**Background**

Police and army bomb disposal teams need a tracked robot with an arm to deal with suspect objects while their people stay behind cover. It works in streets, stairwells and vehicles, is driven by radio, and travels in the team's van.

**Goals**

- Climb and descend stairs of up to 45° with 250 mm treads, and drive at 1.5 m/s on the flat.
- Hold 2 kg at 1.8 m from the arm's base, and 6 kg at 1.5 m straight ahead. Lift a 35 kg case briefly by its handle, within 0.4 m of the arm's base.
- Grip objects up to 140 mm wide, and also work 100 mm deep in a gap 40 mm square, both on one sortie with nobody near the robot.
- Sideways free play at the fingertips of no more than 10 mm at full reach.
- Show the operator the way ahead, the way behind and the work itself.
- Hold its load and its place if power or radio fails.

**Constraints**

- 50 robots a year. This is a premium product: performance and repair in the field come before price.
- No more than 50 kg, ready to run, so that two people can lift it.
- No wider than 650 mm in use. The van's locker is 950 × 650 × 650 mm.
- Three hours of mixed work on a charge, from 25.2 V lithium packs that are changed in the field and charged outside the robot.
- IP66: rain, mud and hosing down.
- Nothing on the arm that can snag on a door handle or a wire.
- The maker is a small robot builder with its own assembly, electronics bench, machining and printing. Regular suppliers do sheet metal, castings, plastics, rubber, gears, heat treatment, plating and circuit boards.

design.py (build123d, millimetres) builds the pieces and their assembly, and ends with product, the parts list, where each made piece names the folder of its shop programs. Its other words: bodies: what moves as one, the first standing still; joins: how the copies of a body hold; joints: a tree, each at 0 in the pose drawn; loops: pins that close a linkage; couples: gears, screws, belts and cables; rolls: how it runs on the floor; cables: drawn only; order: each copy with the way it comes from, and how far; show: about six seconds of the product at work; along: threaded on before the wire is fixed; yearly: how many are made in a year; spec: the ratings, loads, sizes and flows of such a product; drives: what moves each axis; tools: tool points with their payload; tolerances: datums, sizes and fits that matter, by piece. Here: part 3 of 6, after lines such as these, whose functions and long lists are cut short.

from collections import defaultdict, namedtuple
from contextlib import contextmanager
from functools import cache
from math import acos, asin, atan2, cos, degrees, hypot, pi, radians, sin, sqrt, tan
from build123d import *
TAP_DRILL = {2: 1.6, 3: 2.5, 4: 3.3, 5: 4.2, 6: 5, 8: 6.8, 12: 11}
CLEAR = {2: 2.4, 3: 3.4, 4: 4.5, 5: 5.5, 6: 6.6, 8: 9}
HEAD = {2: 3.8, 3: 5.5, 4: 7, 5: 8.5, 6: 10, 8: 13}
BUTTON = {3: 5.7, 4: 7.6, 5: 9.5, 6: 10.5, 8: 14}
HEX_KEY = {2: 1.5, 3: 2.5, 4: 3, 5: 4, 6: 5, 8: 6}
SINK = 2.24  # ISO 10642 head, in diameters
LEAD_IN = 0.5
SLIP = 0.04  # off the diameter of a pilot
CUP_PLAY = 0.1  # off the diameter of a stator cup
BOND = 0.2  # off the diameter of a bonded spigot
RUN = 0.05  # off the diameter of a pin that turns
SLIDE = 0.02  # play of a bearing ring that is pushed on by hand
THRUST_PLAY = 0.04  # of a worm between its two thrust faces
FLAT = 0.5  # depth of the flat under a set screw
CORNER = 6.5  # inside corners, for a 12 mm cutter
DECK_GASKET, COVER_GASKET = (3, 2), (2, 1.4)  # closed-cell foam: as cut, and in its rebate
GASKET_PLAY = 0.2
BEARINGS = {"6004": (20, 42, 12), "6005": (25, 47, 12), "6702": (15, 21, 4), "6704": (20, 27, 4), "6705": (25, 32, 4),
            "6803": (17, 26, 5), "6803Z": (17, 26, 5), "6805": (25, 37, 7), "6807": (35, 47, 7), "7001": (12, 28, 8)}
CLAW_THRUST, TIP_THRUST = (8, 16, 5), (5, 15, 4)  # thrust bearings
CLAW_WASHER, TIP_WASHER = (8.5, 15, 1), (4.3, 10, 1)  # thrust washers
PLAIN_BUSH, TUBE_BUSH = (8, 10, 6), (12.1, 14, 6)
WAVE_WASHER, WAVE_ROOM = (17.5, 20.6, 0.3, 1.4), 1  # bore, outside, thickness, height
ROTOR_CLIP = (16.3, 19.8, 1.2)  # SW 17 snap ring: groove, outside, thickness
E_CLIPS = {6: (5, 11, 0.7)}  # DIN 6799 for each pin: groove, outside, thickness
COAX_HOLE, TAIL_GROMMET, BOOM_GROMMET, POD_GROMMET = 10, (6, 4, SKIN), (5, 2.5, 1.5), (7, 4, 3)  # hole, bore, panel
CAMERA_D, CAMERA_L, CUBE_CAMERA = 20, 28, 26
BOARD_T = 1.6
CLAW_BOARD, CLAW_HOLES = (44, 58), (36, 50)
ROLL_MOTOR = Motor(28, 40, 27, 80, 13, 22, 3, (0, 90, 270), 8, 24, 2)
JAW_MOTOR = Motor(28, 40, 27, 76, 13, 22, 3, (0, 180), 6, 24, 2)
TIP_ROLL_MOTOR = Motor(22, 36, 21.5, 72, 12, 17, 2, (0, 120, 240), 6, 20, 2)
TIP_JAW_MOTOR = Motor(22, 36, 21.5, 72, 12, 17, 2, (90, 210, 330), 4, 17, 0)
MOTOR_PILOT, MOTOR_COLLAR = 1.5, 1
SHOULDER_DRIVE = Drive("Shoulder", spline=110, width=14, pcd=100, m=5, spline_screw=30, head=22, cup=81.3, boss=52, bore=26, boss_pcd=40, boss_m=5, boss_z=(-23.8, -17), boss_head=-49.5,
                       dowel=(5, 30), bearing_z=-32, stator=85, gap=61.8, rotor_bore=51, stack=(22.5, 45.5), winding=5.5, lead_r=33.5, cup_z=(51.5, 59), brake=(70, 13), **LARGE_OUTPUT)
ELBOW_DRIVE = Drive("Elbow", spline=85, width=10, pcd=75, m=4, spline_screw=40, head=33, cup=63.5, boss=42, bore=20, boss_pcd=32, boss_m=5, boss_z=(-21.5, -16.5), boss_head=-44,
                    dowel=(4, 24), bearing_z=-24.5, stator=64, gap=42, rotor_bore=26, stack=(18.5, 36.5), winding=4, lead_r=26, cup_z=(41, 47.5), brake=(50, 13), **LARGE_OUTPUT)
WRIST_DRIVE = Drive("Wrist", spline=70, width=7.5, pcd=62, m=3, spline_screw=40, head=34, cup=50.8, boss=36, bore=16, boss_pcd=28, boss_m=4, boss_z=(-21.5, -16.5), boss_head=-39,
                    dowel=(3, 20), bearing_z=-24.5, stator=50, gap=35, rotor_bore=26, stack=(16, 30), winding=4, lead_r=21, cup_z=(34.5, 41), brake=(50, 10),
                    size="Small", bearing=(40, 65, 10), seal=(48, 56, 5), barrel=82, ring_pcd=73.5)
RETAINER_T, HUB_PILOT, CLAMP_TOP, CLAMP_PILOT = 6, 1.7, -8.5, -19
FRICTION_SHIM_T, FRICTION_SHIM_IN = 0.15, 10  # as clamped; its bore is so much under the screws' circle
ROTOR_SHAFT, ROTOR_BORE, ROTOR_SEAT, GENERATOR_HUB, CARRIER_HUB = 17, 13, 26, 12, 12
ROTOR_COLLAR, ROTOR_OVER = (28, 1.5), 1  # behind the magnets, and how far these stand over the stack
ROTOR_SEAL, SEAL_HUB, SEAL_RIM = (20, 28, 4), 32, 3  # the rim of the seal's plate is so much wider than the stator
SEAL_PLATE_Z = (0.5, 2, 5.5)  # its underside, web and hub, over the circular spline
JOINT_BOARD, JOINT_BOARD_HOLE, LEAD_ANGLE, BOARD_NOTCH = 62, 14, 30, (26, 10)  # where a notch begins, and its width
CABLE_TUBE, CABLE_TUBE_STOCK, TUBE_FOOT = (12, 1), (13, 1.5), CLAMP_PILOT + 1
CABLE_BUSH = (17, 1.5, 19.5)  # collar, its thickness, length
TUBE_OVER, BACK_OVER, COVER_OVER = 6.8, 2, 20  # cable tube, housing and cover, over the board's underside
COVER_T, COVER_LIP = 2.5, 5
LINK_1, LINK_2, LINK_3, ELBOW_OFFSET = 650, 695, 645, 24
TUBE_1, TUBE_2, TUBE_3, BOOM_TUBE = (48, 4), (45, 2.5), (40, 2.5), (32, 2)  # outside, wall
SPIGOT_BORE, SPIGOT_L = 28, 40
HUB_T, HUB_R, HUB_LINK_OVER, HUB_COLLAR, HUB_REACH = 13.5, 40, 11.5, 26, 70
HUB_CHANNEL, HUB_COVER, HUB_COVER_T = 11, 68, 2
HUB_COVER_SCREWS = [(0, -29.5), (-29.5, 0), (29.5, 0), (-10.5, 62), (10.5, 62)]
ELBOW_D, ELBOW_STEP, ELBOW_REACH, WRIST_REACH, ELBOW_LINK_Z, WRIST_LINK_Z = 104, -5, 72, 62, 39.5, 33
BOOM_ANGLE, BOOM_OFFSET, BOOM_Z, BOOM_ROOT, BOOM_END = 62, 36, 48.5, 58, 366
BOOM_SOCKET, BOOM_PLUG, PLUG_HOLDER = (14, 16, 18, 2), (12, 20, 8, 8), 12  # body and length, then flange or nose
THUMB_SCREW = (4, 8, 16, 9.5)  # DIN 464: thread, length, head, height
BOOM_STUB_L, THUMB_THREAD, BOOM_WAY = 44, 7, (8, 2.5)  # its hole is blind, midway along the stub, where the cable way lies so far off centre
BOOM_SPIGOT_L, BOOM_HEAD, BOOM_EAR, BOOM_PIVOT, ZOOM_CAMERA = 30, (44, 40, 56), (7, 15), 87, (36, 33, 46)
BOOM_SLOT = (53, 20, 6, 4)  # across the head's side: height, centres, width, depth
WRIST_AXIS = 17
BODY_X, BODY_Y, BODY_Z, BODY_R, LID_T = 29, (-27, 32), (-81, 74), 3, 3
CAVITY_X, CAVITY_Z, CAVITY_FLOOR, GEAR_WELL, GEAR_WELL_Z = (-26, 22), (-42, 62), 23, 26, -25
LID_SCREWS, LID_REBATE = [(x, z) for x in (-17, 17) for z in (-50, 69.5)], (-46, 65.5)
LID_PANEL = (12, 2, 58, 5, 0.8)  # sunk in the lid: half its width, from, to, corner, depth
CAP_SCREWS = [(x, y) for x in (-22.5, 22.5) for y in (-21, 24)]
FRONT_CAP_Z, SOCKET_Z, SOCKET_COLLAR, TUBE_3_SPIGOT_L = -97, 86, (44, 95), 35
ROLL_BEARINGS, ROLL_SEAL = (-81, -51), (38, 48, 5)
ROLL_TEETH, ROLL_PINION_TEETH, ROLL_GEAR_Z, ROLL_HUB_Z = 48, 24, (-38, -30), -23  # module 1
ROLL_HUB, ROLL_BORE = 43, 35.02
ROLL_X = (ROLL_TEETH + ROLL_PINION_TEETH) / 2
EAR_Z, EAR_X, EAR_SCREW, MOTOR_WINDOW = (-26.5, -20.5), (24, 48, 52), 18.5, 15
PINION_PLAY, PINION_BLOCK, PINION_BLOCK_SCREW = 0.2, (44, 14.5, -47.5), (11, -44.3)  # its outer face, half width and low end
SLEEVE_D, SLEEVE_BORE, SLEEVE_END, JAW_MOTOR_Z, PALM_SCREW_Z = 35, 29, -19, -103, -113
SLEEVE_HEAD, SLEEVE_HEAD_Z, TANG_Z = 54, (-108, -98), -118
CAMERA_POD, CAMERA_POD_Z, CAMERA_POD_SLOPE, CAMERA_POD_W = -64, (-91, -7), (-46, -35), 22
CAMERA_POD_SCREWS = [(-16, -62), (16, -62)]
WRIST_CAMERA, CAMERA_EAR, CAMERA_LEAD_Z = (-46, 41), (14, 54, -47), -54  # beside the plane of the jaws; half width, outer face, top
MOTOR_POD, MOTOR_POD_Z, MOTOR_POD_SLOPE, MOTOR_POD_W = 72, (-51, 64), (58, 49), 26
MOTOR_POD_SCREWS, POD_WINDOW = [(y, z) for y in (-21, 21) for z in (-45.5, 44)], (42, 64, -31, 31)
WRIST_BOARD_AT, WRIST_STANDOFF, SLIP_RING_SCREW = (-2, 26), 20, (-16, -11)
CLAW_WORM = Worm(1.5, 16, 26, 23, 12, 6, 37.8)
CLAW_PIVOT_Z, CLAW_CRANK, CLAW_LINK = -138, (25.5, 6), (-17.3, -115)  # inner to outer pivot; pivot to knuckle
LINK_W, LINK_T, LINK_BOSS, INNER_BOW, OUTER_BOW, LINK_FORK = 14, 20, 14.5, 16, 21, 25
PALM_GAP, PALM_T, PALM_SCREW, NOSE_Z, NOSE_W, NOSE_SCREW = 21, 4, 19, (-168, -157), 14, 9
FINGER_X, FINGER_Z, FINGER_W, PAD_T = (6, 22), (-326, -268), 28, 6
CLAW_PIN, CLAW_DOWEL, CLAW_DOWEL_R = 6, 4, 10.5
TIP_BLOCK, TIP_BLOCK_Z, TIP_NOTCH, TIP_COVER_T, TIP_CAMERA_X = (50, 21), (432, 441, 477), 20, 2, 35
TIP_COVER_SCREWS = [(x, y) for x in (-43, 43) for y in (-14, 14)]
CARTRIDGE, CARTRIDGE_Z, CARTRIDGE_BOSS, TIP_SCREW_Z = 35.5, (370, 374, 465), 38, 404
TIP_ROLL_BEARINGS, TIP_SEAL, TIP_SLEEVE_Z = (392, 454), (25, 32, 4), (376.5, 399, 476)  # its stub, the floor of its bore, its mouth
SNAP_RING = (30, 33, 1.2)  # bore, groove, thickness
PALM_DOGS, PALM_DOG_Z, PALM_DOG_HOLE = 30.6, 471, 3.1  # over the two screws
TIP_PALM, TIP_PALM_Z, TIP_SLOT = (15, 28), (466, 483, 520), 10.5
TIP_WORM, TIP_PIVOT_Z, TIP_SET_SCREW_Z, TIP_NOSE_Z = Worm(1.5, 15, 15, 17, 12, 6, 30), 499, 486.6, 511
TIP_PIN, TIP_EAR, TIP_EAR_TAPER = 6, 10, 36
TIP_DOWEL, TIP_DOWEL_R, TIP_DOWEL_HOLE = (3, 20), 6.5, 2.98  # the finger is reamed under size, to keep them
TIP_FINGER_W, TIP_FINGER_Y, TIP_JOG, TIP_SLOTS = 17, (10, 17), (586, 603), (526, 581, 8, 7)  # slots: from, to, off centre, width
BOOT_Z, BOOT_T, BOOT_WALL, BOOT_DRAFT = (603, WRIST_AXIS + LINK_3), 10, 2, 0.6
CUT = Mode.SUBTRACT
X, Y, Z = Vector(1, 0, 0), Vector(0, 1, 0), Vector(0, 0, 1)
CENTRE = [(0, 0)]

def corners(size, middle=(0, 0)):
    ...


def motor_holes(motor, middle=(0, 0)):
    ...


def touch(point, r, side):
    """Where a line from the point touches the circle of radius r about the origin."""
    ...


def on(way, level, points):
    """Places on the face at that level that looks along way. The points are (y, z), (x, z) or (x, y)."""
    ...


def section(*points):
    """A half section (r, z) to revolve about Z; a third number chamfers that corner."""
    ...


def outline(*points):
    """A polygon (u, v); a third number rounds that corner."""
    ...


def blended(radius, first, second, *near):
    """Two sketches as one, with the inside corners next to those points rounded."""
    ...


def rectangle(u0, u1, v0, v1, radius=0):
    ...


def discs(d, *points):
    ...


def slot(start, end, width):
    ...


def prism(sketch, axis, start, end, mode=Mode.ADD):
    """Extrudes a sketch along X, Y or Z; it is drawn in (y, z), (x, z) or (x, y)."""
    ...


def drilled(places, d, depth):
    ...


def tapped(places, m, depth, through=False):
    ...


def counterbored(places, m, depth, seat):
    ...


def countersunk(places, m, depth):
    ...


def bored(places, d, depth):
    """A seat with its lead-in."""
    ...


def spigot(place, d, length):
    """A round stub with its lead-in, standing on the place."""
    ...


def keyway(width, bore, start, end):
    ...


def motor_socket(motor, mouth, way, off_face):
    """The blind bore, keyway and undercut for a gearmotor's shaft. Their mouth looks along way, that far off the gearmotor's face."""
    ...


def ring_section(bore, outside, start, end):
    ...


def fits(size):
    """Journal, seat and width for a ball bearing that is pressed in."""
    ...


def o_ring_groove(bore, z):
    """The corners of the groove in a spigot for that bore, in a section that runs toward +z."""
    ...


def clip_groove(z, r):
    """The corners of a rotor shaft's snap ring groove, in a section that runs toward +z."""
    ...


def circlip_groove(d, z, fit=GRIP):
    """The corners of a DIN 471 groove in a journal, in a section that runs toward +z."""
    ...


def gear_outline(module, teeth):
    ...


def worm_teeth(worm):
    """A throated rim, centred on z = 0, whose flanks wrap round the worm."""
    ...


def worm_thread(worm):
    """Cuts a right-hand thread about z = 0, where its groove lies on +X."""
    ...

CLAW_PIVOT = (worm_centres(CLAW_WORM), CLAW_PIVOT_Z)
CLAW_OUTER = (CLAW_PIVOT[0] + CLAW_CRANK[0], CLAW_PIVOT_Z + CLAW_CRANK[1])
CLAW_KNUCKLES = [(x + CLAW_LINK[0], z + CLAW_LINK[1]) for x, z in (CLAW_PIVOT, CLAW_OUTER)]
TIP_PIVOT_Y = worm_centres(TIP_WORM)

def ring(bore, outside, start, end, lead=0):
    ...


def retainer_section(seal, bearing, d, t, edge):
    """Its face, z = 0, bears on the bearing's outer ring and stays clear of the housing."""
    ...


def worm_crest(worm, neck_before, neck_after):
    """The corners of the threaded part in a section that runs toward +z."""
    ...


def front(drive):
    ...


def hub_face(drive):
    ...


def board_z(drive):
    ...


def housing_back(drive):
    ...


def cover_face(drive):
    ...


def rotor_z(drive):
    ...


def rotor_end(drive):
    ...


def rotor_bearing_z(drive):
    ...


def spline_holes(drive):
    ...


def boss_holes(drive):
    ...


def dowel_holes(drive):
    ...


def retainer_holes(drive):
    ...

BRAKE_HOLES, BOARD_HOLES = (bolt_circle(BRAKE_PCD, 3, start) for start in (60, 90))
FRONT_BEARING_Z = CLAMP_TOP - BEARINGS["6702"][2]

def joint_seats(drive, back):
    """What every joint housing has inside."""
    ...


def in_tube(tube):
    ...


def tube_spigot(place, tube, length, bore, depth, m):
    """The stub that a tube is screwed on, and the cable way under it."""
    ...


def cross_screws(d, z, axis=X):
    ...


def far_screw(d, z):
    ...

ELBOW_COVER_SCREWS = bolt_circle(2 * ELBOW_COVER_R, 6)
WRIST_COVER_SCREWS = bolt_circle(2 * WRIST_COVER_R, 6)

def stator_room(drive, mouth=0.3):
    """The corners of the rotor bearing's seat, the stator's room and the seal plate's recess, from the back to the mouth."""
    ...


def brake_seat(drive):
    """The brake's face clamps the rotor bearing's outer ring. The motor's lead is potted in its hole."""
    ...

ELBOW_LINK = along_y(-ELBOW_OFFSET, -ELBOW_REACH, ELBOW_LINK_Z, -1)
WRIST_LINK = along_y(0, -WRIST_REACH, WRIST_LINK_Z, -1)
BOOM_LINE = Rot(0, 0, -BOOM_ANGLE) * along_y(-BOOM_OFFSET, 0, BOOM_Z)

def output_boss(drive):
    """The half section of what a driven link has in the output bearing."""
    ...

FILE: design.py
@cache
def make_hub_cover():
    waist = sqrt(HUB_COVER ** 2 / 4 - 15 ** 2)
    with BuildPart() as cover:
        prism(blended(CORNER, discs(HUB_COVER), outline((-15, 0), (15, 0), (15, HUB_REACH - 2, 4), (-15, HUB_REACH - 2, 4)), (-15, waist), (15, waist)), Z, 0, HUB_COVER_T)
        drilled(on(-Z, 0, HUB_COVER_SCREWS), CLEAR[3], HUB_COVER_T)
    return cover.part


def teardrop(r, x, half, reach):
    left, right = (x - half, -reach), (x + half, -reach)
    return outline(touch(left, r, -1), (*left, 1.5), (*right, 1.5), touch(right, r, 1), (0, 0))


@cache
def make_elbow_housing():
    drive, r, half = ELBOW_DRIVE, ELBOW_D / 2, BOOM_TUBE[0] / 2
    back, root, stub = housing_back(drive), sqrt(r * r - (BOOM_OFFSET - half) ** 2), BOOM_LINE * Pos(0, 0, BOOM_ROOT)
    boss = blended(CORNER, discs(ELBOW_D), rectangle(-BOOM_OFFSET - half, half - BOOM_OFFSET, 0, BOOM_ROOT), (half - BOOM_OFFSET, root))
    with BuildPart() as housing:
        prism(discs(drive.barrel), Z, front(drive), ELBOW_STEP)
        prism(discs(ELBOW_D), Z, ELBOW_STEP, back)
        prism(teardrop(r, -ELBOW_OFFSET, r - ELBOW_OFFSET, ELBOW_REACH), Z, 2 * ELBOW_LINK_Z - back, back)
        prism(Rot(0, 0, -BOOM_ANGLE) * boss, Z, 2 * BOOM_Z - back, back)
        tube_spigot(ELBOW_LINK, TUBE_1, SPIGOT_L, SPIGOT_BORE, ELBOW_REACH - 34, 5)
        spigot(stub, in_tube(BOOM_TUBE), BOOM_STUB_L)
        drilled([stub * Pos(0, 0, BOOM_STUB_L)], BOOM_SOCKET[0], BOOM_SOCKET[1] + 1)
        drilled([stub * Pos(0, -BOOM_WAY[1], BOOM_STUB_L)], BOOM_WAY[0], BOOM_STUB_L + BOOM_ROOT - 14)
        tapped([stub * place for place in far_screw(in_tube(BOOM_TUBE), BOOM_STUB_L / 2)], THUMB_SCREW[0], THUMB_THREAD)
        joint_seats(drive, back)
        tapped(on(Z, back, ELBOW_COVER_SCREWS), 3, 9)
    return housing.part


@cache
def make_wrist_housing():
    drive, back = WRIST_DRIVE, housing_back(WRIST_DRIVE)
    with BuildPart() as housing:
        prism(discs(drive.barrel), Z, front(drive), back)
        prism(teardrop(drive.barrel / 2, 0, 25, WRIST_REACH), Z, 2 * WRIST_LINK_Z - back, back)
        tube_spigot(WRIST_LINK, TUBE_2, SPIGOT_L, SPIGOT_BORE, WRIST_REACH - 28, 5)
        joint_seats(drive, back)
        tapped(on(Z, back, WRIST_COVER_SCREWS), 3, 9)
    return housing.part


ELBOW_COVER_SEAT, WRIST_COVER_SEAT = cover_face(ELBOW_DRIVE) - 4.5, housing_back(WRIST_DRIVE) + 4


def o_ring_z(drive):
    return housing_back(drive) - COVER_LIP / 2


def cover_inside(drive):
    """The corners of a round cover's hollow, lip and O-ring groove."""
    r, lip, back, ceiling = drive.spline / 2, (drive.spline - SLIP) / 2, housing_back(drive), cover_face(drive) - COVER_T
    return [(0, ceiling), (r - 3, ceiling), (r - 3, back - COVER_LIP), (lip, back - COVER_LIP, LEAD_IN), *o_ring_groove(drive.spline, o_ring_z(drive)), (lip, back)]


@cache
def make_elbow_cover():
    back, face = housing_back(ELBOW_DRIVE), cover_face(ELBOW_DRIVE)
    with BuildPart() as cover:
        revolve(section(*cover_inside(ELBOW_DRIVE), (ELBOW_D / 2, back), (ELBOW_D / 2, face, 1), (0, face)), Axis.Z)
        counterbored(on(Z, face, ELBOW_COVER_SCREWS), 3, face - back, face - ELBOW_COVER_SEAT)
    return cover.part


@cache
def make_wrist_cover():
    r, dome, back, face = WRIST_DRIVE.barrel / 2, WRIST_DRIVE.spline / 2, housing_back(WRIST_DRIVE), cover_face(WRIST_DRIVE)
    with BuildPart() as cover:
        revolve(section(*cover_inside(WRIST_DRIVE), (r, back), (r, WRIST_COVER_SEAT), (dome, WRIST_COVER_SEAT), (dome, face, 1), (0, face)), Axis.Z)
        drilled(on(Z, WRIST_COVER_SEAT, WRIST_COVER_SCREWS), CLEAR[3], WRIST_COVER_SEAT - back)
    return cover.part


def retainer(drive):
    with BuildPart() as part:
        revolve(retainer_section(drive.seal[1], drive.bearing[1], drive.barrel, RETAINER_T, LEAD_IN), Axis.Z)
        countersunk(on(Z, RETAINER_T, retainer_holes(drive)), 3, RETAINER_T)
    return part.part


def output_flange(drive):
    r, pilot, low, bore, top = drive.bearing[0] / 2, (drive.bore - SLIP) / 2, front(drive) + HUB_PILOT + 0.3, ROTOR_BORE / 2, drive.boss_z[0] - FRICTION_SHIM_T
    with BuildPart() as flange:
        revolve(section((bore, low), (r, low, LEAD_IN), (r, drive.bearing_z), (drive.seal[0] / 2, drive.bearing_z), (drive.seal[0] / 2, top), (pilot, top),
                        (pilot, CLAMP_PILOT - 0.5, 0.3), (bore, CLAMP_PILOT - 0.5)), Axis.Z)
        drilled(on(Z, top, boss_holes(drive)), CLEAR[drive.boss_m], top - low)
        drilled(on(Z, top, dowel_holes(drive)), drive.dowel[0], top - low)
    return flange.part


def clamp_ring(drive):
    """The rotor's front bearing slides in it against a wave washer, and the cable tube stands on the step in its bore."""
    seat, floor, low = (BEARINGS["6702"][1] + SLIDE) / 2, FRONT_BEARING_Z - WAVE_ROOM, drive.boss_z[1]
    pilot, bore, step = (drive.bore - SLIP) / 2, (CABLE_TUBE[0] + SLIP) / 2, CABLE_TUBE[0] / 2 - CABLE_TUBE[1]
    with BuildPart() as clamp:
        revolve(section((step, CLAMP_PILOT, LEAD_IN), (pilot, CLAMP_PILOT, 0.3), (pilot, low), (drive.boss / 2, low, LEAD_IN), (drive.boss / 2, CLAMP_TOP), (seat, CLAMP_TOP, 0.3),
                        (seat, floor), (bore, floor, 0.3), (bore, TUBE_FOOT), (step, TUBE_FOOT)), Axis.Z)
        tapped(on(Z, CLAMP_TOP, boss_holes(drive)), drive.boss_m, CLAMP_TOP - low, through=True)
    return clamp.part


def stator_cup(drive):
    r, top = (drive.spline - CUP_PLAY) / 2, drive.cup_z[1]
    with BuildPart() as cup:
        revolve(section((r, drive.width, LEAD_IN), (r, top), *stator_room(drive)), Axis.Z)
        counterbored(on(Z, top, spline_holes(drive)), drive.m, top - drive.width, top - drive.head)
        brake_seat(drive)
    return cup.part


def seal_plate(drive):
    """It keeps the reducer's grease from motor and brake. From the circular spline's face."""
    (low, web, top), r, (land, seat, width) = SEAL_PLATE_Z, (drive.stator + SEAL_RIM - SLIP) / 2, ROTOR_SEAL
    with BuildPart() as plate:
        revolve(section((land / 2 + 2, low), (r, low), (r, web, 0.3), (SEAL_HUB / 2, web), (SEAL_HUB / 2, top), (seat / 2, top, LEAD_IN), (seat / 2, top - width), (land / 2 + 2, top - width)), Axis.Z)
    return plate.part


def generator_z(drive):
    top = drive.width - 0.5
    return top - GENERATOR_HUB, top


def seal_land(drive):
    return generator_z(drive)[1], rotor_z(drive)[0] - ROTOR_COLLAR[1]


def rotor_shaft(drive):
    """The wave generator and the rear bearing each lie between a shoulder and a snap ring, so the generator's thrust is held both ways.

    Generator and brake hub sit on flats; a bush in its rear end steadies the cable tube.
    """
    r, seat, land, journal, collar = (ROTOR_SHAFT - SLIP) / 2, (ROTOR_SEAT - SLIP) / 2, ROTOR_SEAL[0] / 2, fits("6803Z")[0] / 2, ROTOR_COLLAR[0] / 2
    (start, end), (land_start, land_end), inside, top = rotor_z(drive), seal_land(drive), rotor_bearing_z(drive), rotor_end(drive)
    nose = fits("6702")[0] / 2
    with BuildPart() as shaft:
        revolve(section((ROTOR_BORE / 2, FRONT_BEARING_Z), (nose, FRONT_BEARING_Z, 0.3), (nose, CLAMP_TOP), (r, CLAMP_TOP, 0.3), *clip_groove(generator_z(drive)[0] - ROTOR_CLIP[2] - 0.1, r),
                        (r, land_start), (land, land_start, LEAD_IN), (land, land_end), (collar, land_end), (collar, start), (seat, start), (seat, end, LEAD_IN), (9.75, end), (9.75, inside),
                        (journal, inside), (journal, drive.cup_z[1] - LEAD_IN), *clip_groove(drive.cup_z[1], r), (r, top, 0.3), (ROTOR_BORE / 2, top)), Axis.Z)
        drilled(on(Z, top, CENTRE), TUBE_BUSH[1], TUBE_BUSH[2])
        for z0, z1 in ((FRONT_BEARING_Z, land_start), (drive.cup_z[1], top)):
            prism(rectangle(r - FLAT, ROTOR_SHAFT, -r, r), Z, z0, z1, CUT)
    return shaft.part


def cable_tube(drive):
    """Turned to size, for its bush and both its seats."""
    return ring(CABLE_TUBE[0] - 2 * CABLE_TUBE[1], CABLE_TUBE[0], TUBE_FOOT, board_z(drive) + TUBE_OVER, 0.3)


@cache
def make_large_retainer():
    return retainer(ELBOW_DRIVE)


@cache
def make_small_retainer():
    return retainer(WRIST_DRIVE)


@cache
def make_shoulder_flange():
    return output_flange(SHOULDER_DRIVE)


@cache
def make_elbow_flange():
    return output_flange(ELBOW_DRIVE)


@cache
def make_wrist_flange():
    return output_flange(WRIST_DRIVE)


@cache
def make_shoulder_clamp_ring():
    return clamp_ring(SHOULDER_DRIVE)


@cache
def make_elbow_clamp_ring():
    return clamp_ring(ELBOW_DRIVE)


@cache
def make_wrist_clamp_ring():
    return clamp_ring(WRIST_DRIVE)


@cache
def make_elbow_stator_cup():
    return stator_cup(ELBOW_DRIVE)


@cache
def make_wrist_stator_cup():
    return stator_cup(WRIST_DRIVE)


@cache
def make_shoulder_seal_plate():
    return seal_plate(SHOULDER_DRIVE)


@cache
def make_elbow_seal_plate():
    return seal_plate(ELBOW_DRIVE)


@cache
def make_wrist_seal_plate():
    return seal_plate(WRIST_DRIVE)


@cache
def make_shoulder_rotor_shaft():
    return rotor_shaft(SHOULDER_DRIVE)


@cache
def make_elbow_rotor_shaft():
    return rotor_shaft(ELBOW_DRIVE)


@cache
def make_wrist_rotor_shaft():
    return rotor_shaft(WRIST_DRIVE)


@cache
def make_shoulder_cable_tube():
    return cable_tube(SHOULDER_DRIVE)


@cache
def make_elbow_cable_tube():
    return cable_tube(ELBOW_DRIVE)


@cache
def make_wrist_cable_tube():
    return cable_tube(WRIST_DRIVE)


@cache
def make_rotor_carrier():
    """Between the shoulder's rotor and its shaft."""
    r, (start, end) = (SHOULDER_DRIVE.rotor_bore - SLIP) / 2, rotor_z(SHOULDER_DRIVE)
    with BuildPart() as carrier:
        revolve(section((ROTOR_SEAT / 2, start, LEAD_IN), (14.5, start), (14.5, start - 1.5), (r + 2, start - 1.5), (r + 2, start), (r, start), (r, end, LEAD_IN), (r - 3, end),
                        (r - 3, start + CARRIER_HUB), (ROTOR_SEAT / 2, start + CARRIER_HUB)), Axis.Z)
    return carrier.part


@cache
def make_cable_bush():
    """From under its collar."""
    (collar, t, length), r, bore = CABLE_BUSH, (ROTOR_BORE - BOND) / 2, CABLE_TUBE[0] / 2 - CABLE_TUBE[1]
    with BuildPart() as bush:
        revolve(section((bore, -t, 0.4), (collar / 2, -t), (collar / 2, 0), (r, 0), (r, length, 0.3), (bore, length)), Axis.Z)
    return bush.part


@cache
def make_joint_board():
    with BuildPart() as board:
        prism(discs(JOINT_BOARD), Z, 0, BOARD_T)
        for k in range(3):  # the leads come up through these, to sockets on top
            prism(Rot(0, 0, LEAD_ANGLE + 120 * k) * rectangle(BOARD_NOTCH[0], JOINT_BOARD, -BOARD_NOTCH[1] / 2, BOARD_NOTCH[1] / 2, 2), Z, 0, BOARD_T, CUT)
        drilled(on(Z, BOARD_T, CENTRE), JOINT_BOARD_HOLE, BOARD_T)
        drilled(on(Z, BOARD_T, BOARD_HOLES), 3.2, BOARD_T)
    return board.part


# ================================================================ Tubes and camera boom

TUBE_1_L, TUBE_2_L = LINK_1 - HUB_REACH - ELBOW_REACH, LINK_2 - HUB_REACH - WRIST_REACH
TUBE_3_Z = (SOCKET_COLLAR[1], TIP_BLOCK_Z[0] - TIP_COVER_T)
CARTRIDGE_DEPTH = TUBE_3_Z[1] - CARTRIDGE_Z[0] + 2
BOOM_L = BOOM_END - BOOM_ROOT


def link_tube(tube, length, m, *holes):
    with BuildPart() as part:
        add(ring(tube[0] - 2 * tube[1], tube[0], 0, length))
        for z, axis in holes:
            drilled(cross_screws(tube[0], z, axis), CLEAR[m], tube[0] / 2)
    return part.part


@cache
def make_upper_arm_tube():
    return link_tube(TUBE_1, TUBE_1_L, 5, (SPIGOT_L / 2, X), (TUBE_1_L - SPIGOT_L / 2, X))


@cache
def make_forearm_tube():
    return link_tube(TUBE_2, TUBE_2_L, 5, (SPIGOT_L / 2, X), (TUBE_2_L - SPIGOT_L / 2, X))


@cache
def make_probe_tube():
    """Its far end is bored to size for the small claw's cartridge."""
    low, high = TUBE_3_Z
    with BuildPart() as tube:
        add(link_tube(TUBE_3, high - low, 4, (TUBE_3_SPIGOT_L / 2, X), (TIP_SCREW_Z - low, Y)))
        bored(on(Z, high - low, CENTRE), CARTRIDGE, CARTRIDGE_DEPTH)
    return tube.part


@cache
def make_boom_tube():
    with BuildPart() as tube:
        add(link_tube(BOOM_TUBE, BOOM_L, 4, (BOOM_L - BOOM_SPIGOT_L / 2, X)))
        drilled(far_screw(BOOM_TUBE[0], BOOM_STUB_L / 2), CLEAR[THUMB_SCREW[0]], BOOM_TUBE[0] / 2)
    return tube.part


@cache
def make_plug_holder():
    """It shuts the boom's tube, and carries the camera's plug."""
    return ring(BOOM_PLUG[0], in_tube(BOOM_TUBE), 0, PLUG_HOLDER, LEAD_IN)


@cache
def make_boom_head():
    """From the tube's end."""
    (width, depth, length), (t, r), (height, centres, across, deep) = BOOM_HEAD, BOOM_EAR, BOOM_SLOT
    rim = touch((width / 2, length - BOOM_PIVOT), r, 1)
    ear = outline((-width / 2, length), (width / 2, length), (rim[0], BOOM_PIVOT + rim[1]), (-rim[0], BOOM_PIVOT + rim[1])) + discs(2 * r, (0, BOOM_PIVOT))
    with BuildPart() as head:
        prism(rectangle(-width / 2, width / 2, -depth / 2, depth / 2), Z, 0, length)
        prism(ear, Y, -depth / 2, t - depth / 2)
        tube_spigot(Rot(180, 0, 0), BOOM_TUBE, BOOM_SPIGOT_L, 20, length - BOOM_GROMMET[2], 4)
        drilled(on(Z, length, [(0, 4)]), BOOM_GROMMET[0], BOOM_GROMMET[2])
        drilled(on(-Y, -depth / 2, [(0, BOOM_PIVOT)]), CLEAR[6], t)
        prism(slot((-centres / 2, height), (centres / 2, height), across), Y, -depth / 2, deep - depth / 2, CUT)
    return head.part


# ================================================================ Wrist body

WRIST_DRIVE_Y = BODY_Y[1] - hub_face(WRIST_DRIVE)
IN_WRIST_DRIVE = Pos(0, WRIST_DRIVE_Y, WRIST_AXIS) * Rot(-90, 0, 0)
BODY_NEAR = BODY_Y[0] - LID_T
WRIST_STANDOFFS = corners(CLAW_HOLES, WRIST_BOARD_AT)
ROLL_SEAT = ROLL_BEARINGS[1] + BEARINGS["6807"][2]
SOCKET_PILOT, POD_CABLE_Z = 28, -19
EAR_SCREWS = [(side * EAR_SCREW, sum(EAR_Z) / 2) for side in (-1, 1)]
PINION_BLOCK_SCREWS = [(side * PINION_BLOCK_SCREW[0], PINION_BLOCK_SCREW[1]) for side in (-1, 1)]
PINION_BLOCK_TOP = ROLL_GEAR_Z[0] - PINION_PLAY


def body_section(near):
    return outline((-BODY_X, near, 0 if near == BODY_Y[0] else BODY_R), (BODY_X, near, 0 if near == BODY_Y[0] else BODY_R), (BODY_X, BODY_Y[1], BODY_R), (-BODY_X, BODY_Y[1], BODY_R))


@cache
def make_wrist_body():
    (left, right), (low, high) = CAVITY_X, CAVITY_Z
    with BuildPart() as body:
        prism(body_section(BODY_Y[0]), Z, *BODY_Z)
        revolve(IN_WRIST_DRIVE * output_boss(WRIST_DRIVE), Axis((0, 0, WRIST_AXIS), Y))
        prism(rectangle(left, right, low, high, CORNER), Y, BODY_Y[0], CAVITY_FLOOR, CUT)
        prism(rectangle(-GEAR_WELL, GEAR_WELL, low, GEAR_WELL_Z, CORNER), Y, BODY_Y[0], GEAR_WELL, CUT)
        prism(rectangle(-BODY_X, BODY_X, *LID_REBATE), Y, BODY_Y[0], BODY_Y[0] + COVER_GASKET[1], CUT)
        prism(rectangle(-MOTOR_WINDOW, MOTOR_WINDOW, low + 1, high - 2, 4.5), X, right - CORNER, BODY_X, CUT)
        bored(on(-Z, BODY_Z[0], CENTRE), fits("6807")[1], ROLL_SEAT - BODY_Z[0])
        drilled(on(-Z, ROLL_SEAT, CENTRE), 42, low - ROLL_SEAT + 1)
        bored(on(Z, BODY_Z[1], CENTRE), SOCKET_PILOT, BODY_Z[1] - high)
        drilled(on(-Y, CAVITY_FLOOR, [(0, WRIST_AXIS)]), 37, WRIST_DRIVE_Y + WRIST_DRIVE.boss_head - CAVITY_FLOOR)
        drilled(on(-Y, CAVITY_FLOOR, [(0, WRIST_AXIS)]), ROTOR_BORE, WRIST_DRIVE_Y)
        drilled(on(-Y, CAVITY_FLOOR, [(u, WRIST_AXIS + v) for u, v in boss_holes(WRIST_DRIVE)]), CLEAR[4], WRIST_DRIVE_Y)
        drilled(on(-Y, CAVITY_FLOOR, [(u, WRIST_AXIS + v) for u, v in dowel_holes(WRIST_DRIVE)]), WRIST_DRIVE.dowel[0], WRIST_DRIVE_Y)
        tapped(on(-Y, CAVITY_FLOOR, WRIST_STANDOFFS + [SLIP_RING_SCREW]), 3, 6.5)
        tapped(on(-Y, BODY_Y[0], LID_SCREWS), 3, 6)
        tapped(on(-Z, BODY_Z[0], CAP_SCREWS), 4, 10)
        tapped(on(Z, BODY_Z[1], CAP_SCREWS), 4, 9.5)
        tapped(on(-X, -BODY_X, CAMERA_POD_SCREWS), 4, 8)
        drilled(on(-X, -BODY_X, [(0, POD_CABLE_Z)]), POD_GROMMET[0], BODY_X + left)
        tapped(on(X, BODY_X, [p for p in MOTOR_POD_SCREWS if p[1] < low]), 3, 7)
        tapped(on(X, BODY_X, PINION_BLOCK_SCREWS), 3, 5.8)
        tapped(on(X, BODY_X, [p for p in MOTOR_POD_SCREWS if p[1] > low] + EAR_SCREWS), 3, BODY_X - right, through=True)
    return body.part


@cache
def make_roll_motor_plate():
    (tongue, seat, end), half, wing = EAR_X, MOTOR_WINDOW - SLIP / 2, EAR_SCREW + 3
    side = [(tongue, half, 1), (BODY_X, half), (BODY_X, wing), (seat, wing), (seat, half - 2, 1.5), (end, half - 2, 2)]
    with BuildPart() as plate:
        prism(outline(*side, *[(p[0], -p[1], *p[2:]) for p in side[::-1]]), Z, *EAR_Z)
        drilled(on(Z, EAR_Z[1], [(ROLL_X, 0)]), ROLL_MOTOR.pilot, EAR_Z[1] - EAR_Z[0])
        drilled(on(Z, EAR_Z[1], motor_holes(ROLL_MOTOR, (ROLL_X, 0))), CLEAR[3], EAR_Z[1] - EAR_Z[0])
        drilled(on(Z, EAR_Z[1], [(BODY_X - 0.5, -half - 0.5), (BODY_X - 0.5, half + 0.5)]), 2.5, EAR_Z[1] - EAR_Z[0])
        drilled(on(X, seat, EAR_SCREWS), CLEAR[3], seat - BODY_X)
    return plate.part


@cache
def make_pinion_block():
    """The roll gearmotor's shaft runs in it, beyond the pinion."""
    face, half, low = PINION_BLOCK
    with BuildPart() as block:
        prism(rectangle(-half, half, low, PINION_BLOCK_TOP, 1.5), X, BODY_X, face)
        bored(on(Z, PINION_BLOCK_TOP, [(ROLL_X, 0)]), PLAIN_BUSH[1], PINION_BLOCK_TOP - low)
        drilled(on(X, face, PINION_BLOCK_SCREWS), CLEAR[3], face - BODY_X)
    return block.part


@cache
def make_wrist_gasket():
    with BuildPart() as gasket:
        prism(rectangle(-BODY_X, BODY_X, LID_REBATE[0] + GASKET_PLAY, LID_REBATE[1] - GASKET_PLAY), Z, 0, COVER_GASKET[0])
        prism(rectangle(-GEAR_WELL, GEAR_WELL, *CAVITY_Z, CORNER), Z, 0, COVER_GASKET[0], CUT)
    return gasket.part


@cache
def make_wrist_lid():
    """Lying flat: y along the third link."""
    half, start, end, corner, depth = LID_PANEL
    with BuildPart() as lid:
        prism(rectangle(-BODY_X, BODY_X, BODY_Z[0] + 0.3, BODY_Z[1] - 0.3, 2), Z, 0, LID_T)
        prism(rectangle(-half, half, start, end, corner), Z, LID_T - depth, LID_T, CUT)
        drilled(on(Z, LID_T, LID_SCREWS), CLEAR[3], LID_T)
    return lid.part


CAP_SEAT, SOCKET_SEAT = FRONT_CAP_Z + 4.5, SOCKET_Z - 4


@cache
def make_front_cap():
    with BuildPart() as cap:
        prism(body_section(BODY_NEAR), Z, FRONT_CAP_Z, BODY_Z[0])
        bored(on(-Z, FRONT_CAP_Z, CENTRE), ROLL_SEAL[1], ROLL_SEAL[2])
        drilled(on(-Z, FRONT_CAP_Z, CENTRE), 43, BODY_Z[0] - FRONT_CAP_Z)
        counterbored(on(-Z, FRONT_CAP_Z, CAP_SCREWS), 4, BODY_Z[0] - FRONT_CAP_Z, CAP_SEAT - FRONT_CAP_Z)
    return cap.part


@cache
def make_probe_socket():
    with BuildPart() as socket:
        prism(body_section(BODY_NEAR), Z, BODY_Z[1], SOCKET_Z)
        prism(discs(SOCKET_COLLAR[0]), Z, SOCKET_Z, SOCKET_COLLAR[1])
        spigot(Pos(0, 0, BODY_Z[1]) * Rot(180, 0, 0), SOCKET_PILOT - SLIP, 3)
        tube_spigot(Pos(0, 0, SOCKET_COLLAR[1]), TUBE_3, TUBE_3_SPIGOT_L, 23, SOCKET_COLLAR[1] - BODY_Z[1] + 3, 4)
        counterbored(on(Z, SOCKET_Z, CAP_SCREWS), 4, SOCKET_Z - BODY_Z[1], SOCKET_Z - SOCKET_SEAT)
    return socket.part


CAMERA_POD_SEAT, MOTOR_POD_SEAT = -BODY_X - 19, BODY_X + 19

@cache
def make_camera_pod():
    """The camera stands in an ear on its far side, from where it looks past the links at the pads."""
    (low, high), (x, z), (half, face, top), middle = CAMERA_POD_Z, CAMERA_POD_SLOPE, CAMERA_EAR, WRIST_CAMERA[0]
    with BuildPart() as pod:
        prism(outline((-BODY_X, low), (-BODY_X, high), (x, high, 6), (CAMERA_POD, z, 20), (CAMERA_POD, low, 3)), Y, -CAMERA_POD_W, CAMERA_POD_W)
        prism(outline((middle - half, low), (middle + half, low), (middle + half, top, 4), (middle - half, top, 4)), Y, CAMERA_POD_W, face)
        prism(rectangle(4 - CAMERA_POD_W, CAMERA_POD_W - 4, low + 36, high - 6, 4.5), X, -BODY_X, x, CUT)
        prism(rectangle(-10, 10, CAMERA_LEAD_Z - 4, z, 4.5), X, -BODY_X, middle - 5, CUT)
        drilled(on(-Z, low, [WRIST_CAMERA]), CAMERA_D + BOND, top - 3 - low)
        drilled(on(Y, face, [(middle, CAMERA_LEAD_Z)]), TAP_DRILL[5], face)
        tapped(on(Y, face, [(middle, CAMERA_LEAD_Z)]), 5, face - WRIST_CAMERA[1], through=True)
        counterbored(on(-X, CAMERA_POD, CAMERA_POD_SCREWS), 4, -BODY_X - CAMERA_POD, CAMERA_POD_SEAT - CAMERA_POD)
    return pod.part


@cache
def make_motor_pod():
    (low, high), (x, z), (x0, x1, z0, z1) = MOTOR_POD_Z, MOTOR_POD_SLOPE, POD_WINDOW
    inner = MOTOR_WINDOW + 1.5
    with BuildPart() as pod:
        prism(outline((BODY_X, low), (MOTOR_POD, low, 3), (MOTOR_POD, z, 4), (x, high, 4), (BODY_X, high)), Y, -MOTOR_POD_W, MOTOR_POD_W)
        prism(rectangle(-inner, inner, 0, high - 3, CORNER), X, BODY_X, EAR_X[2], CUT)
        prism(rectangle(4 - MOTOR_POD_W, MOTOR_POD_W - 4, low + 11, z - 10, CORNER), X, BODY_X, MOTOR_POD - 3, CUT)
        prism(rectangle(-inner, inner, PINION_BLOCK[2] - 1, 0, 3.5), X, BODY_X, MOTOR_POD_SEAT, CUT)
        prism(rectangle(x0, x1, z0, z1, 3.5), Y, -MOTOR_POD_W, 2 - MOTOR_POD_W, CUT)
        prism(rectangle(x0 + 3, x1 - 3, z0 + 3, z1 - 3, 3.5), Y, -MOTOR_POD_W, 0, CUT)
        counterbored(on(X, MOTOR_POD, MOTOR_POD_SCREWS), 3, MOTOR_POD - BODY_X, MOTOR_POD - MOTOR_POD_SEAT)
    return pod.part


@cache
def make_pod_window():
    x0, x1, z0, z1 = POD_WINDOW
    with BuildPart() as window:
        prism(rectangle(x0 + 0.3, x1 - 0.3, z0 + 0.3, z1 - 0.3, 3.5), Z, 0, 2)
    return window.part


# ================================================================ Large claw

ROLL_SET_SCREWS, ROLL_DOG_HOLE = (-Y, X), 4.1  # they drive the sleeve as dogs, by the holes in its wall
ROLL_SET_SCREW_Z = (ROLL_GEAR_Z[1] + ROLL_HUB_Z) / 2
PALM_SCREWS = [(side * PALM_SCREW, PALM_SCREW_Z) for side in (-1, 1)]
NOSE_SCREWS = [(side * NOSE_SCREW, sum(NOSE_Z) / 2) for side in (-1, 1)]


def round_roll_axis(r):
    return [place for way in ROLL_SET_SCREWS for place in on(way, r * sum(way), [(0, ROLL_SET_SCREW_Z)])]


@cache
def make_roll_sleeve():
    """It is pushed through both bearings by hand, so that no press loads their balls. Its shoulder, the gear and the circlip hold it endwise."""
    r, head, (low, high) = (SLEEVE_D - SLIDE) / 2, SLEEVE_HEAD / 2, SLEEVE_HEAD_Z
    pilot, bore, step = JAW_MOTOR.pilot / 2, CLAW_WASHER[0] / 2, JAW_MOTOR_Z - MOTOR_PILOT - 0.5
    with BuildPart() as sleeve:
        revolve(section((pilot, JAW_MOTOR_Z), (pilot, step), (bore, step - (pilot - bore) * tan(radians(20))), (bore, TANG_Z), (head, TANG_Z), (head, high, 1), (ROLL_SEAL[0] / 2, high), (ROLL_SEAL[0] / 2, BODY_Z[0], LEAD_IN),
                        (r, BODY_Z[0]), *circlip_groove(SLEEVE_D, ROLL_HUB_Z, -SLIDE), (r, SLEEVE_END, LEAD_IN), (SLEEVE_BORE / 2, SLEEVE_END, LEAD_IN), (SLEEVE_BORE / 2, JAW_MOTOR_Z)), Axis.Z)
        lugs = rectangle(-head, head, -PALM_GAP / 2, PALM_GAP / 2) - rectangle(-14.5, 14.5, -head, head)
        prism(discs(SLEEVE_HEAD + 2) - lugs, Z, TANG_Z, low, CUT)
        drilled(round_roll_axis(r), ROLL_DOG_HOLE, r)
        drilled(on(-Z, low, motor_holes(JAW_MOTOR)), CLEAR[3], JAW_MOTOR_Z - low)
        tapped(on(Y, PALM_GAP / 2, PALM_SCREWS), 5, PALM_GAP, through=True)
    return sleeve.part


@cache
def make_roll_spacer():
    return ring(43, BEARINGS["6807"][1] - BOND, ROLL_BEARINGS[0] + BEARINGS["6807"][2], ROLL_BEARINGS[1], 0.3)


@cache
def make_roll_gear():
    with BuildPart() as gear:
        prism(gear_outline(1, ROLL_TEETH), Z, *ROLL_GEAR_Z)
        prism(discs(38.5), Z, ROLL_SEAT, ROLL_GEAR_Z[0])
        prism(discs(ROLL_HUB), Z, ROLL_GEAR_Z[1], ROLL_HUB_Z)
        drilled(on(Z, ROLL_HUB_Z, CENTRE), ROLL_BORE, ROLL_HUB_Z - ROLL_SEAT)
        tapped(round_roll_axis(ROLL_HUB / 2), 4, 10, through=True)
    return gear.part


@cache
def make_roll_pinion():
    with BuildPart() as pinion:
        prism(Rot(0, 0, 180 / ROLL_PINION_TEETH) * gear_outline(1, ROLL_PINION_TEETH), Z, *ROLL_GEAR_Z)
        prism(discs(15), Z, ROLL_GEAR_Z[1], EAR_Z[0] - PINION_PLAY)
        drilled(on(Z, EAR_Z[0], CENTRE), ROLL_MOTOR.shaft, EAR_Z[0] - ROLL_GEAR_Z[0])
        keyway(ROLL_MOTOR.key, ROLL_MOTOR.shaft, ROLL_GEAR_Z[0], EAR_Z[0])
    return pinion.part


@cache
def make_claw_worm():
    """About the middle of its thread. It slides on its key, between a thrust bearing and a washer."""
    top, thrust, hub = SLEEVE_HEAD_Z[0] - CLAW_WASHER[2] - THRUST_PLAY - CLAW_PIVOT_Z, NOSE_Z[1] + CLAW_THRUST[2] - CLAW_PIVOT_Z, 6
    journal, end = (PLAIN_BUSH[0] - RUN) / 2, NOSE_Z[0] + 1 - CLAW_PIVOT_Z
    with BuildPart() as worm:
        revolve(section((0, end), (journal, end, LEAD_IN), (journal, thrust), (hub, thrust), *worm_crest(CLAW_WORM, hub, hub), (hub, top), (0, top)), Axis.Z)
        worm_thread(CLAW_WORM)
        motor_socket(JAW_MOTOR, top, 1, JAW_MOTOR_Z - CLAW_PIVOT_Z - top)
    return worm.part


def pinned_wheel(worm, dowel, r):
    with BuildPart() as wheel:
        add(worm_teeth(worm))
        drilled(on(Z, worm.width / 2, CENTRE), worm.bore, worm.width)
        drilled(on(Z, worm.width / 2, [(0, -r), (0, r)]), dowel, worm.width)
    return wheel.part


@cache
def make_claw_wheel():
    return pinned_wheel(CLAW_WORM, CLAW_DOWEL + SLIP, CLAW_DOWEL_R)


@cache
def make_palm_plate():
    """Lying flat: y along the third link."""
    x, z = CLAW_OUTER
    half = [(SLEEVE_HEAD / 2, SLEEVE_HEAD_Z[0] - 0.3, 2), (x + 8, z + 7, 8), (x + 8, z - 7, 8), (x - 12, NOSE_Z[1], 20), (NOSE_W + 2, NOSE_Z[0] - 1, 8)]
    with BuildPart() as plate:
        prism(outline(*half, *[(-u, v, r) for u, v, r in half[::-1]]), Z, 0, PALM_T)
        drilled(on(Z, PALM_T, [(side * u, v) for u, v in (CLAW_PIVOT, CLAW_OUTER) for side in (-1, 1)]), CLAW_PIN, PALM_T)
        drilled(on(Z, PALM_T, PALM_SCREWS), CLEAR[5], PALM_T)
        countersunk(on(Z, PALM_T, NOSE_SCREWS), 4, PALM_T)
    return plate.part


@cache
def make_claw_nose():
    with BuildPart() as nose:
        prism(rectangle(-NOSE_W, NOSE_W, *NOSE_Z, 2), Y, -PALM_GAP / 2, PALM_GAP / 2)
        bored(on(Z, NOSE_Z[1], CENTRE), PLAIN_BUSH[1], NOSE_Z[1] - NOSE_Z[0])
        tapped(on(Y, PALM_GAP / 2, NOSE_SCREWS), 4, PALM_GAP, through=True)
    return nose.part


def bowed(bow, boss):
    """A claw link's side, from its pivot to its knuckle; the middle of its arc."""
    chord = Vector(*CLAW_LINK)
    middle = chord / 2 + Vector(-chord.Y, chord.X).normalized() * bow
    with BuildSketch() as side:
        SlotArc(Edge.make_three_point_arc((0, 0), middle, chord), LINK_W)
        if boss:
            Circle(boss)
            fillet([v for v in side.vertices() if abs(hypot(v.X, v.Y) - boss) < 0.01 and v.Y < -1], CORNER)
    return side.sketch, (middle.X, middle.Y)


def fork(start, end):
    half = CLAW_WORM.width / 2 + 0.1
    prism(rectangle(-half, half, start, end, 4.5), X, -3 * LINK_W, 3 * LINK_W, CUT)


@cache
def make_inner_link():
    """About its pivot."""
    side, middle = bowed(INNER_BOW, LINK_BOSS)
    with BuildPart() as link:
        prism(side, Y, -LINK_T / 2, LINK_T / 2)
        fork(-LINK_FORK, LINK_FORK)
        fork(CLAW_LINK[1] - LINK_FORK, CLAW_LINK[1] + LINK_FORK)
        drilled(on(Y, LINK_T / 2, [(0, 0), CLAW_LINK, middle]), CLAW_PIN, LINK_T)
        drilled(on(Y, LINK_T / 2, [(0, -CLAW_DOWEL_R), (0, CLAW_DOWEL_R)]), CLAW_DOWEL, LINK_T)
    return link.part


@cache
def make_outer_link():
    """About its pivot."""
    with BuildPart() as link:
        prism(bowed(OUTER_BOW, 0)[0], Y, -LINK_T / 2, LINK_T / 2)
        fork(CLAW_LINK[1] - LINK_FORK, CLAW_LINK[1] + LINK_FORK)
        drilled(on(Y, LINK_T / 2, [(0, 0), CLAW_LINK]), CLAW_PIN, LINK_T)
    return link.part


@cache
def make_claw_finger():
    (x0, z0), (x1, z1) = CLAW_KNUCKLES
    (inner, outer), (tip, root), half = FINGER_X, FINGER_Z, CLAW_WORM.width / 2
    web = outline((inner, root - 10), (outer, root - 10), (outer, root, CORNER), (x1 + 4, z1 - 5), (x1, z1), (inner, z0))
    with BuildPart() as finger:
        prism(blended(CORNER, slot((x0, z0), (x1, z1), LINK_W), web, (inner, z0 - LINK_W / 2)), Y, -half, half)
        prism(outline((inner, tip), (outer, tip, 3), (outer, root), (inner, root)), Y, -FINGER_W / 2, FINGER_W / 2)
        drilled(on(Y, half, CLAW_KNUCKLES), CLAW_PIN, 2 * half)
    return finger.part


@cache
def make_claw_pad():
    with BuildPart() as pad:
        prism(rectangle(-FINGER_W / 2, FINGER_W / 2, *FINGER_Z, 1), Z, 0, PAD_T)
    return pad.part


def headed_pin(d, grip):
    """From under its head, toward -z."""
    groove, _, thickness = E_CLIPS[d]
    r, head, clip = (d - RUN) / 2, d / 2 + 1.5, -grip - 0.1
    with BuildPart() as pin:
        revolve(section((0, 1.5), (head, 1.5, LEAD_IN), (head, 0), (r, 0), (r, clip), (groove / 2, clip), (groove / 2, clip - thickness - 0.1), (r, clip - thickness - 0.1),
                        (r, clip - 2.2, 0.3), (0, clip - 2.2)), Axis.Z)
    return pin.part


@cache
def make_palm_pin():
    return headed_pin(CLAW_PIN, PALM_GAP + 2 * PALM_T)


@cache
def make_knuckle_pin():
    return headed_pin(CLAW_PIN, LINK_T)


# ================================================================ Small claw

TIP_CAMERAS = [(side * TIP_CAMERA_X, 0) for side in (-1, 1)]
TIP_STUB, TIP_LEAD_HOLE, CABLE_GROOVE = 11, (-7.4, 0), (4.5, 2.5)
TIP_NOSE_W, TIP_WORM_HUB, LEAD_ROOM = 7.5, 5, 12
SNAP_RING_Z = TIP_ROLL_BEARINGS[1] + BEARINGS["6705"][2] + 0.1


@cache
def make_tip_block():
    (x, y), (low, floor, top) = TIP_BLOCK, TIP_BLOCK_Z
    with BuildPart() as block:
        prism(rectangle(-x, x, -y, y, 4), Z, low, top)
        prism(rectangle(-TIP_NOTCH, TIP_NOTCH, -y, y), Z, floor, top, CUT)
        bored(on(Z, floor, CENTRE), CARTRIDGE, floor - low)
        drilled(on(Z, top, TIP_CAMERAS), CAMERA_D + BOND, top - low)
        prism(slot(*TIP_CAMERAS, 9), Z, low, low + 5, CUT)
        tapped(on(-Z, low, TIP_COVER_SCREWS), 3, 6)
    return block.part


@cache
def make_tip_cover():
    x, y = TIP_BLOCK
    with BuildPart() as cover:
        prism(rectangle(-x, x, -y, y, 4), Z, 0, TIP_COVER_T)
        drilled(on(-Z, 0, CENTRE), CARTRIDGE + BOND, TIP_COVER_T)
        drilled(on(-Z, 0, TIP_COVER_SCREWS), CLEAR[3], TIP_COVER_T)
    return cover.part


@cache
def make_tip_cartridge():
    """A push on the fingers ends on its rear shoulder, a pull on its snap ring."""
    (low, floor, top), r, (width, depth), (rear, fore) = CARTRIDGE_Z, CARTRIDGE / 2 - 0.05, CABLE_GROOVE, TIP_ROLL_BEARINGS
    (_, small, held), large, pilot = fits("6704"), fits("6705")[1], TIP_ROLL_MOTOR.pilot / 2
    clear = BEARINGS["6704"][1] / 2 + 0.3
    with BuildPart() as cartridge:
        revolve(section((pilot, low), (r, low, LEAD_IN), (r, TIP_BLOCK_Z[1]), (CARTRIDGE_BOSS / 2, TIP_BLOCK_Z[1]), (CARTRIDGE_BOSS / 2, top, 1), (large / 2, top, 0.3), (large / 2, fore - LEAD_IN),
                        (clear, fore - LEAD_IN - 2), (clear, rear + held + 1), (small / 2, rear + held), (small / 2, rear), (LEAD_ROOM, rear), (LEAD_ROOM, floor), (pilot, floor)), Axis.Z)
        revolve(ring_section(large, SNAP_RING[1], SNAP_RING_Z, SNAP_RING_Z + SNAP_RING[2] + 0.1), Axis.Z, mode=CUT)
        drilled(on(-Z, low, motor_holes(TIP_ROLL_MOTOR)), CLEAR[2], floor - low)
        tapped(cross_screws(2 * r, TIP_SCREW_Z, Y), 4, r, through=True)
        for side in (-1, 1):
            prism(slot((0, low - width), (0, TIP_BLOCK_Z[0] + 3), width), X, side * (r - depth), side * r, CUT)
        prism(slot((0, floor), (0, floor + 8), width), X, LEAD_ROOM - 1, r, CUT)
    return cartridge.part


@cache
def make_tip_sleeve():
    """It slides on the roll gearmotor's key, and has a shoulder for each bearing."""
    (low, floor, top), (rear, fore), (small, _, held), (large, _, width) = TIP_SLEEVE_Z, TIP_ROLL_BEARINGS, fits("6704"), fits("6705")
    r, collar, socket, bore = (BEARINGS["6705"][0] - SLIDE) / 2, 13.3, TIP_ROLL_MOTOR.shaft / 2, TIP_JAW_MOTOR.d / 2 + 0.25
    with BuildPart() as sleeve:
        revolve(section((socket, low), (TIP_STUB / 2, low, 0.3), (TIP_STUB / 2, rear), (small / 2, rear, LEAD_IN), (small / 2, rear + held), (11, rear + held), (r, rear + held + 1.5), (r, fore - 2),
                        (collar, fore - 2), (collar, fore), (large / 2, fore), (large / 2, fore + width), (r, fore + width + LEAD_IN), (r, top, 0.3), (bore, top), (bore, floor), (socket, floor)), Axis.Z)
        keyway(TIP_ROLL_MOTOR.key, TIP_ROLL_MOTOR.shaft, low, floor)
        drilled(on(-Z, rear, [TIP_LEAD_HOLE]), 3, floor - rear)
        drilled(cross_screws(2 * r, PALM_DOG_Z, Y), PALM_DOG_HOLE, r)
    return sleeve.part


TIP_PIVOTS = [(side * TIP_PIVOT_Y, TIP_PIVOT_Z) for side in (-1, 1)]
TIP_NOSE_SCREW = [(0, (TIP_NOSE_Z + TIP_PALM_Z[2]) / 2)]


@cache
def make_tip_palm():
    (x, y), (low, floor, top), motor = TIP_PALM, TIP_PALM_Z, TIP_SLEEVE_Z[2]
    cheek = [(x + 2, floor - 3, 0), (y, TIP_PIVOT_Z - 5, 8), (y, TIP_PIVOT_Z + 5, 8), (x - 2, top, 4)]
    with BuildPart() as palm:
        prism(outline(*cheek, *[(-u, v, r) for u, v, r in cheek[::-1]]), X, -x, x)
        prism(discs(2 * x - 0.4), Z, low, floor)
        prism(rectangle(-TIP_SLOT, TIP_SLOT, -y, y), Z, floor, top, CUT)
        bored(on(-Z, low, CENTRE), BEARINGS["6705"][0] + SLIDE, motor - low)
        drilled(on(-Z, motor, CENTRE), TIP_JAW_MOTOR.pilot, MOTOR_PILOT + 0.5)
        drilled(on(Z, floor, CENTRE), TIP_WASHER[0], floor - motor)
        tapped(cross_screws(2 * x, PALM_DOG_Z, Y), 3, x, through=True)
        drilled(on(Z, floor, motor_holes(TIP_JAW_MOTOR)), CLEAR[2], floor - motor)
        drilled(on(X, x, TIP_PIVOTS), TIP_PIN, 2 * x)
        countersunk(on(X, x, TIP_NOSE_SCREW) + on(-X, -x, TIP_NOSE_SCREW), 3, x)
    return palm.part


@cache
def make_tip_nose():
    half, top = TIP_SLOT - SLIP / 2, TIP_PALM_Z[2]
    with BuildPart() as nose:
        prism(rectangle(-half, half, -TIP_NOSE_W, TIP_NOSE_W, 1), Z, TIP_NOSE_Z, top)
        drilled(on(Z, top, CENTRE), TIP_THRUST[0], top - TIP_NOSE_Z)
        tapped(on(X, half, TIP_NOSE_SCREW), 3, 2 * half, through=True)
    return nose.part


@cache
def make_tip_worm():
    """About the middle of its thread. It stands between a washer and a thrust bearing before its set screw is tightened."""
    low, thrust, end = (z - TIP_PIVOT_Z for z in (TIP_PALM_Z[1] + TIP_WASHER[2] + THRUST_PLAY, TIP_NOSE_Z - TIP_THRUST[2], TIP_PALM_Z[2] - 1))
    hub, journal = TIP_WORM_HUB, (TIP_THRUST[0] - RUN) / 2
    with BuildPart() as worm:
        revolve(section((0, low), (hub, low), *worm_crest(TIP_WORM, hub, hub), (hub, thrust), (journal, thrust), (journal, end, 0.3), (0, end)), Axis.Z)
        worm_thread(TIP_WORM)
        drilled(on(-Z, low, CENTRE), TIP_JAW_MOTOR.shaft, 11)
        tapped(on(Y, TIP_WORM_HUB, [(0, TIP_SET_SCREW_Z - TIP_PIVOT_Z)]), 3, TIP_WORM_HUB, through=True)
    return worm.part


@cache
def make_finger_wheel():
    return pinned_wheel(TIP_WORM, TIP_DOWEL[0], TIP_DOWEL_R)


BOOT_CORE = (2 * (TIP_FINGER_W - BOOT_WALL), BOOT_T - 2 * BOOT_WALL, BOOT_Z[1] - BOOT_Z[0] - BOOT_WALL)
BOOT_AT = Pos(0, BOOT_T / 2, BOOT_Z[0]) * Rot(BOOT_DRAFT, 0, 0)


@cache
def make_tip_finger():
    (inner, outer), (jog, neck), (start, end, off, width) = TIP_FINGER_Y, TIP_JOG, TIP_SLOTS
    tongue, shoulder, tip, taper = TIP_SLOT - 0.2, TIP_PALM_Z[2] + 4, BOOT_Z[1] - BOOT_WALL, BOOT_CORE[2] * tan(radians(BOOT_DRAFT))
    heel, back = TIP_PIVOT_Z - TIP_EAR, TIP_PIVOT_Y + TIP_EAR - 2
    blade = outline((inner, heel, 8), (back, heel, 8), (back, TIP_PIVOT_Z + 6, 12), (outer, TIP_PIVOT_Z + TIP_EAR_TAPER, 20), (outer, jog + 2, 8), (BOOT_T - BOOT_WALL, neck - 2, 4.5),
                    (BOOT_T - BOOT_WALL - 2 * taper, tip), (BOOT_WALL, tip), (BOOT_WALL, neck - 5, 4), (inner, jog - 1, 8))
    half = [(tongue, heel - 1), (tongue, shoulder, 3.5), (TIP_FINGER_W, shoulder, 2), (TIP_FINGER_W, jog, 10), (BOOT_CORE[0] / 2, neck - 4, 10), (BOOT_CORE[0] / 2, neck), (BOOT_CORE[0] / 2 - taper, tip)]
    with BuildPart() as finger:
        prism(blade, X, -TIP_FINGER_W, TIP_FINGER_W)
        prism(outline(*half, *[(-p[0], *p[1:]) for p in half[::-1]]), Y, 0, 2 * outer, Mode.INTERSECT)
        prism(rectangle(-TIP_WORM.width / 2 - 0.1, TIP_WORM.width / 2 + 0.1, TIP_PIVOT_Z - 20, TIP_PIVOT_Z + TIP_WORM.rim / 2 + 3.5, 3.5), Y, 0, 2 * outer, CUT)
        for side in (-1, 1):
            prism(slot((side * off, start + width / 2), (side * off, end - width / 2), width), Y, 0, 2 * outer, CUT)
        drilled(on(X, tongue, TIP_PIVOTS[1:]), TIP_PIN, 2 * tongue)
        drilled(on(X, tongue, [(TIP_PIVOT_Y, TIP_PIVOT_Z + side * TIP_DOWEL_R) for side in (-1, 1)]), TIP_DOWEL_HOLE, 2 * tongue)
    return finger.part


@cache
def make_finger_boot():
    """From its mouth."""
    width, thickness, length = BOOT_CORE
    with BuildPart() as boot:
        extrude(rectangle(-TIP_FINGER_W, TIP_FINGER_W, -BOOT_T / 2, BOOT_T / 2, 2), amount=length + BOOT_WALL, taper=BOOT_DRAFT)
        fillet(boot.edges().group_by(Axis.Z)[-1], 1)
        extrude(rectangle(-width / 2, width / 2, -thickness / 2, thickness / 2), amount=length, taper=BOOT_DRAFT, mode=CUT)
    return boot.part


@cache
def make_tip_pin():
    return headed_pin(TIP_PIN, 2 * TIP_PALM[0])


# ================================================================ Standard parts

def hex_socket(m, top, depth):
    with BuildSketch(Plane.XY.offset(top), mode=Mode.PRIVATE) as socket:
        RegularPolygon(HEX_KEY[m] / 2, 6, major_radius=False)
    extrude(socket.sketch, amount=-depth, mode=CUT)


def shank(m, length):
    return [(0, -length), (m / 2, -length, m / 10)]


@cache
def make_cap_screw(m, length):
    with BuildPart() as screw:
        revolve(section(*shank(m, length), (m / 2, 0), (HEAD[m] / 2, 0), (HEAD[m] / 2, m, m / 10), (0, m)), Axis.Z)
        hex_socket(m, m, m / 2)
    return screw.part


@cache
def make_button_screw(m, length):
    r, height = BUTTON[m] / 2, 0.55 * m
    with BuildPart() as screw:
        revolve(section(*shank(m, length), (m / 2, 0), (r, 0), (r, height), (0, height)), Axis.Z)
        fillet(screw.edges().group_by(Axis.Z)[-1], 0.8 * height)
        hex_socket(m - 1 if m < 8 else 6, height, 0.35 * m)
    return screw.part


@cache
def make_countersunk_screw(m, length):
    with BuildPart() as screw:
        revolve(section(*shank(m, length), (m / 2, (1 - SINK) * m / 2), (SINK * m / 2, 0), (0, 0)), Axis.Z)
        hex_socket(m - 1, 0, 0.4 * m)
    return screw.part


@cache
def make_set_screw(m, length):
    with BuildPart() as screw:
        revolve(section(*shank(m, length), (m / 2, 0), (0, 0)), Axis.Z)
        with BuildSketch():
            RegularPolygon(m / 4, 6, major_radius=False)
        extrude(amount=-0.4 * length, mode=CUT)
    return screw.part
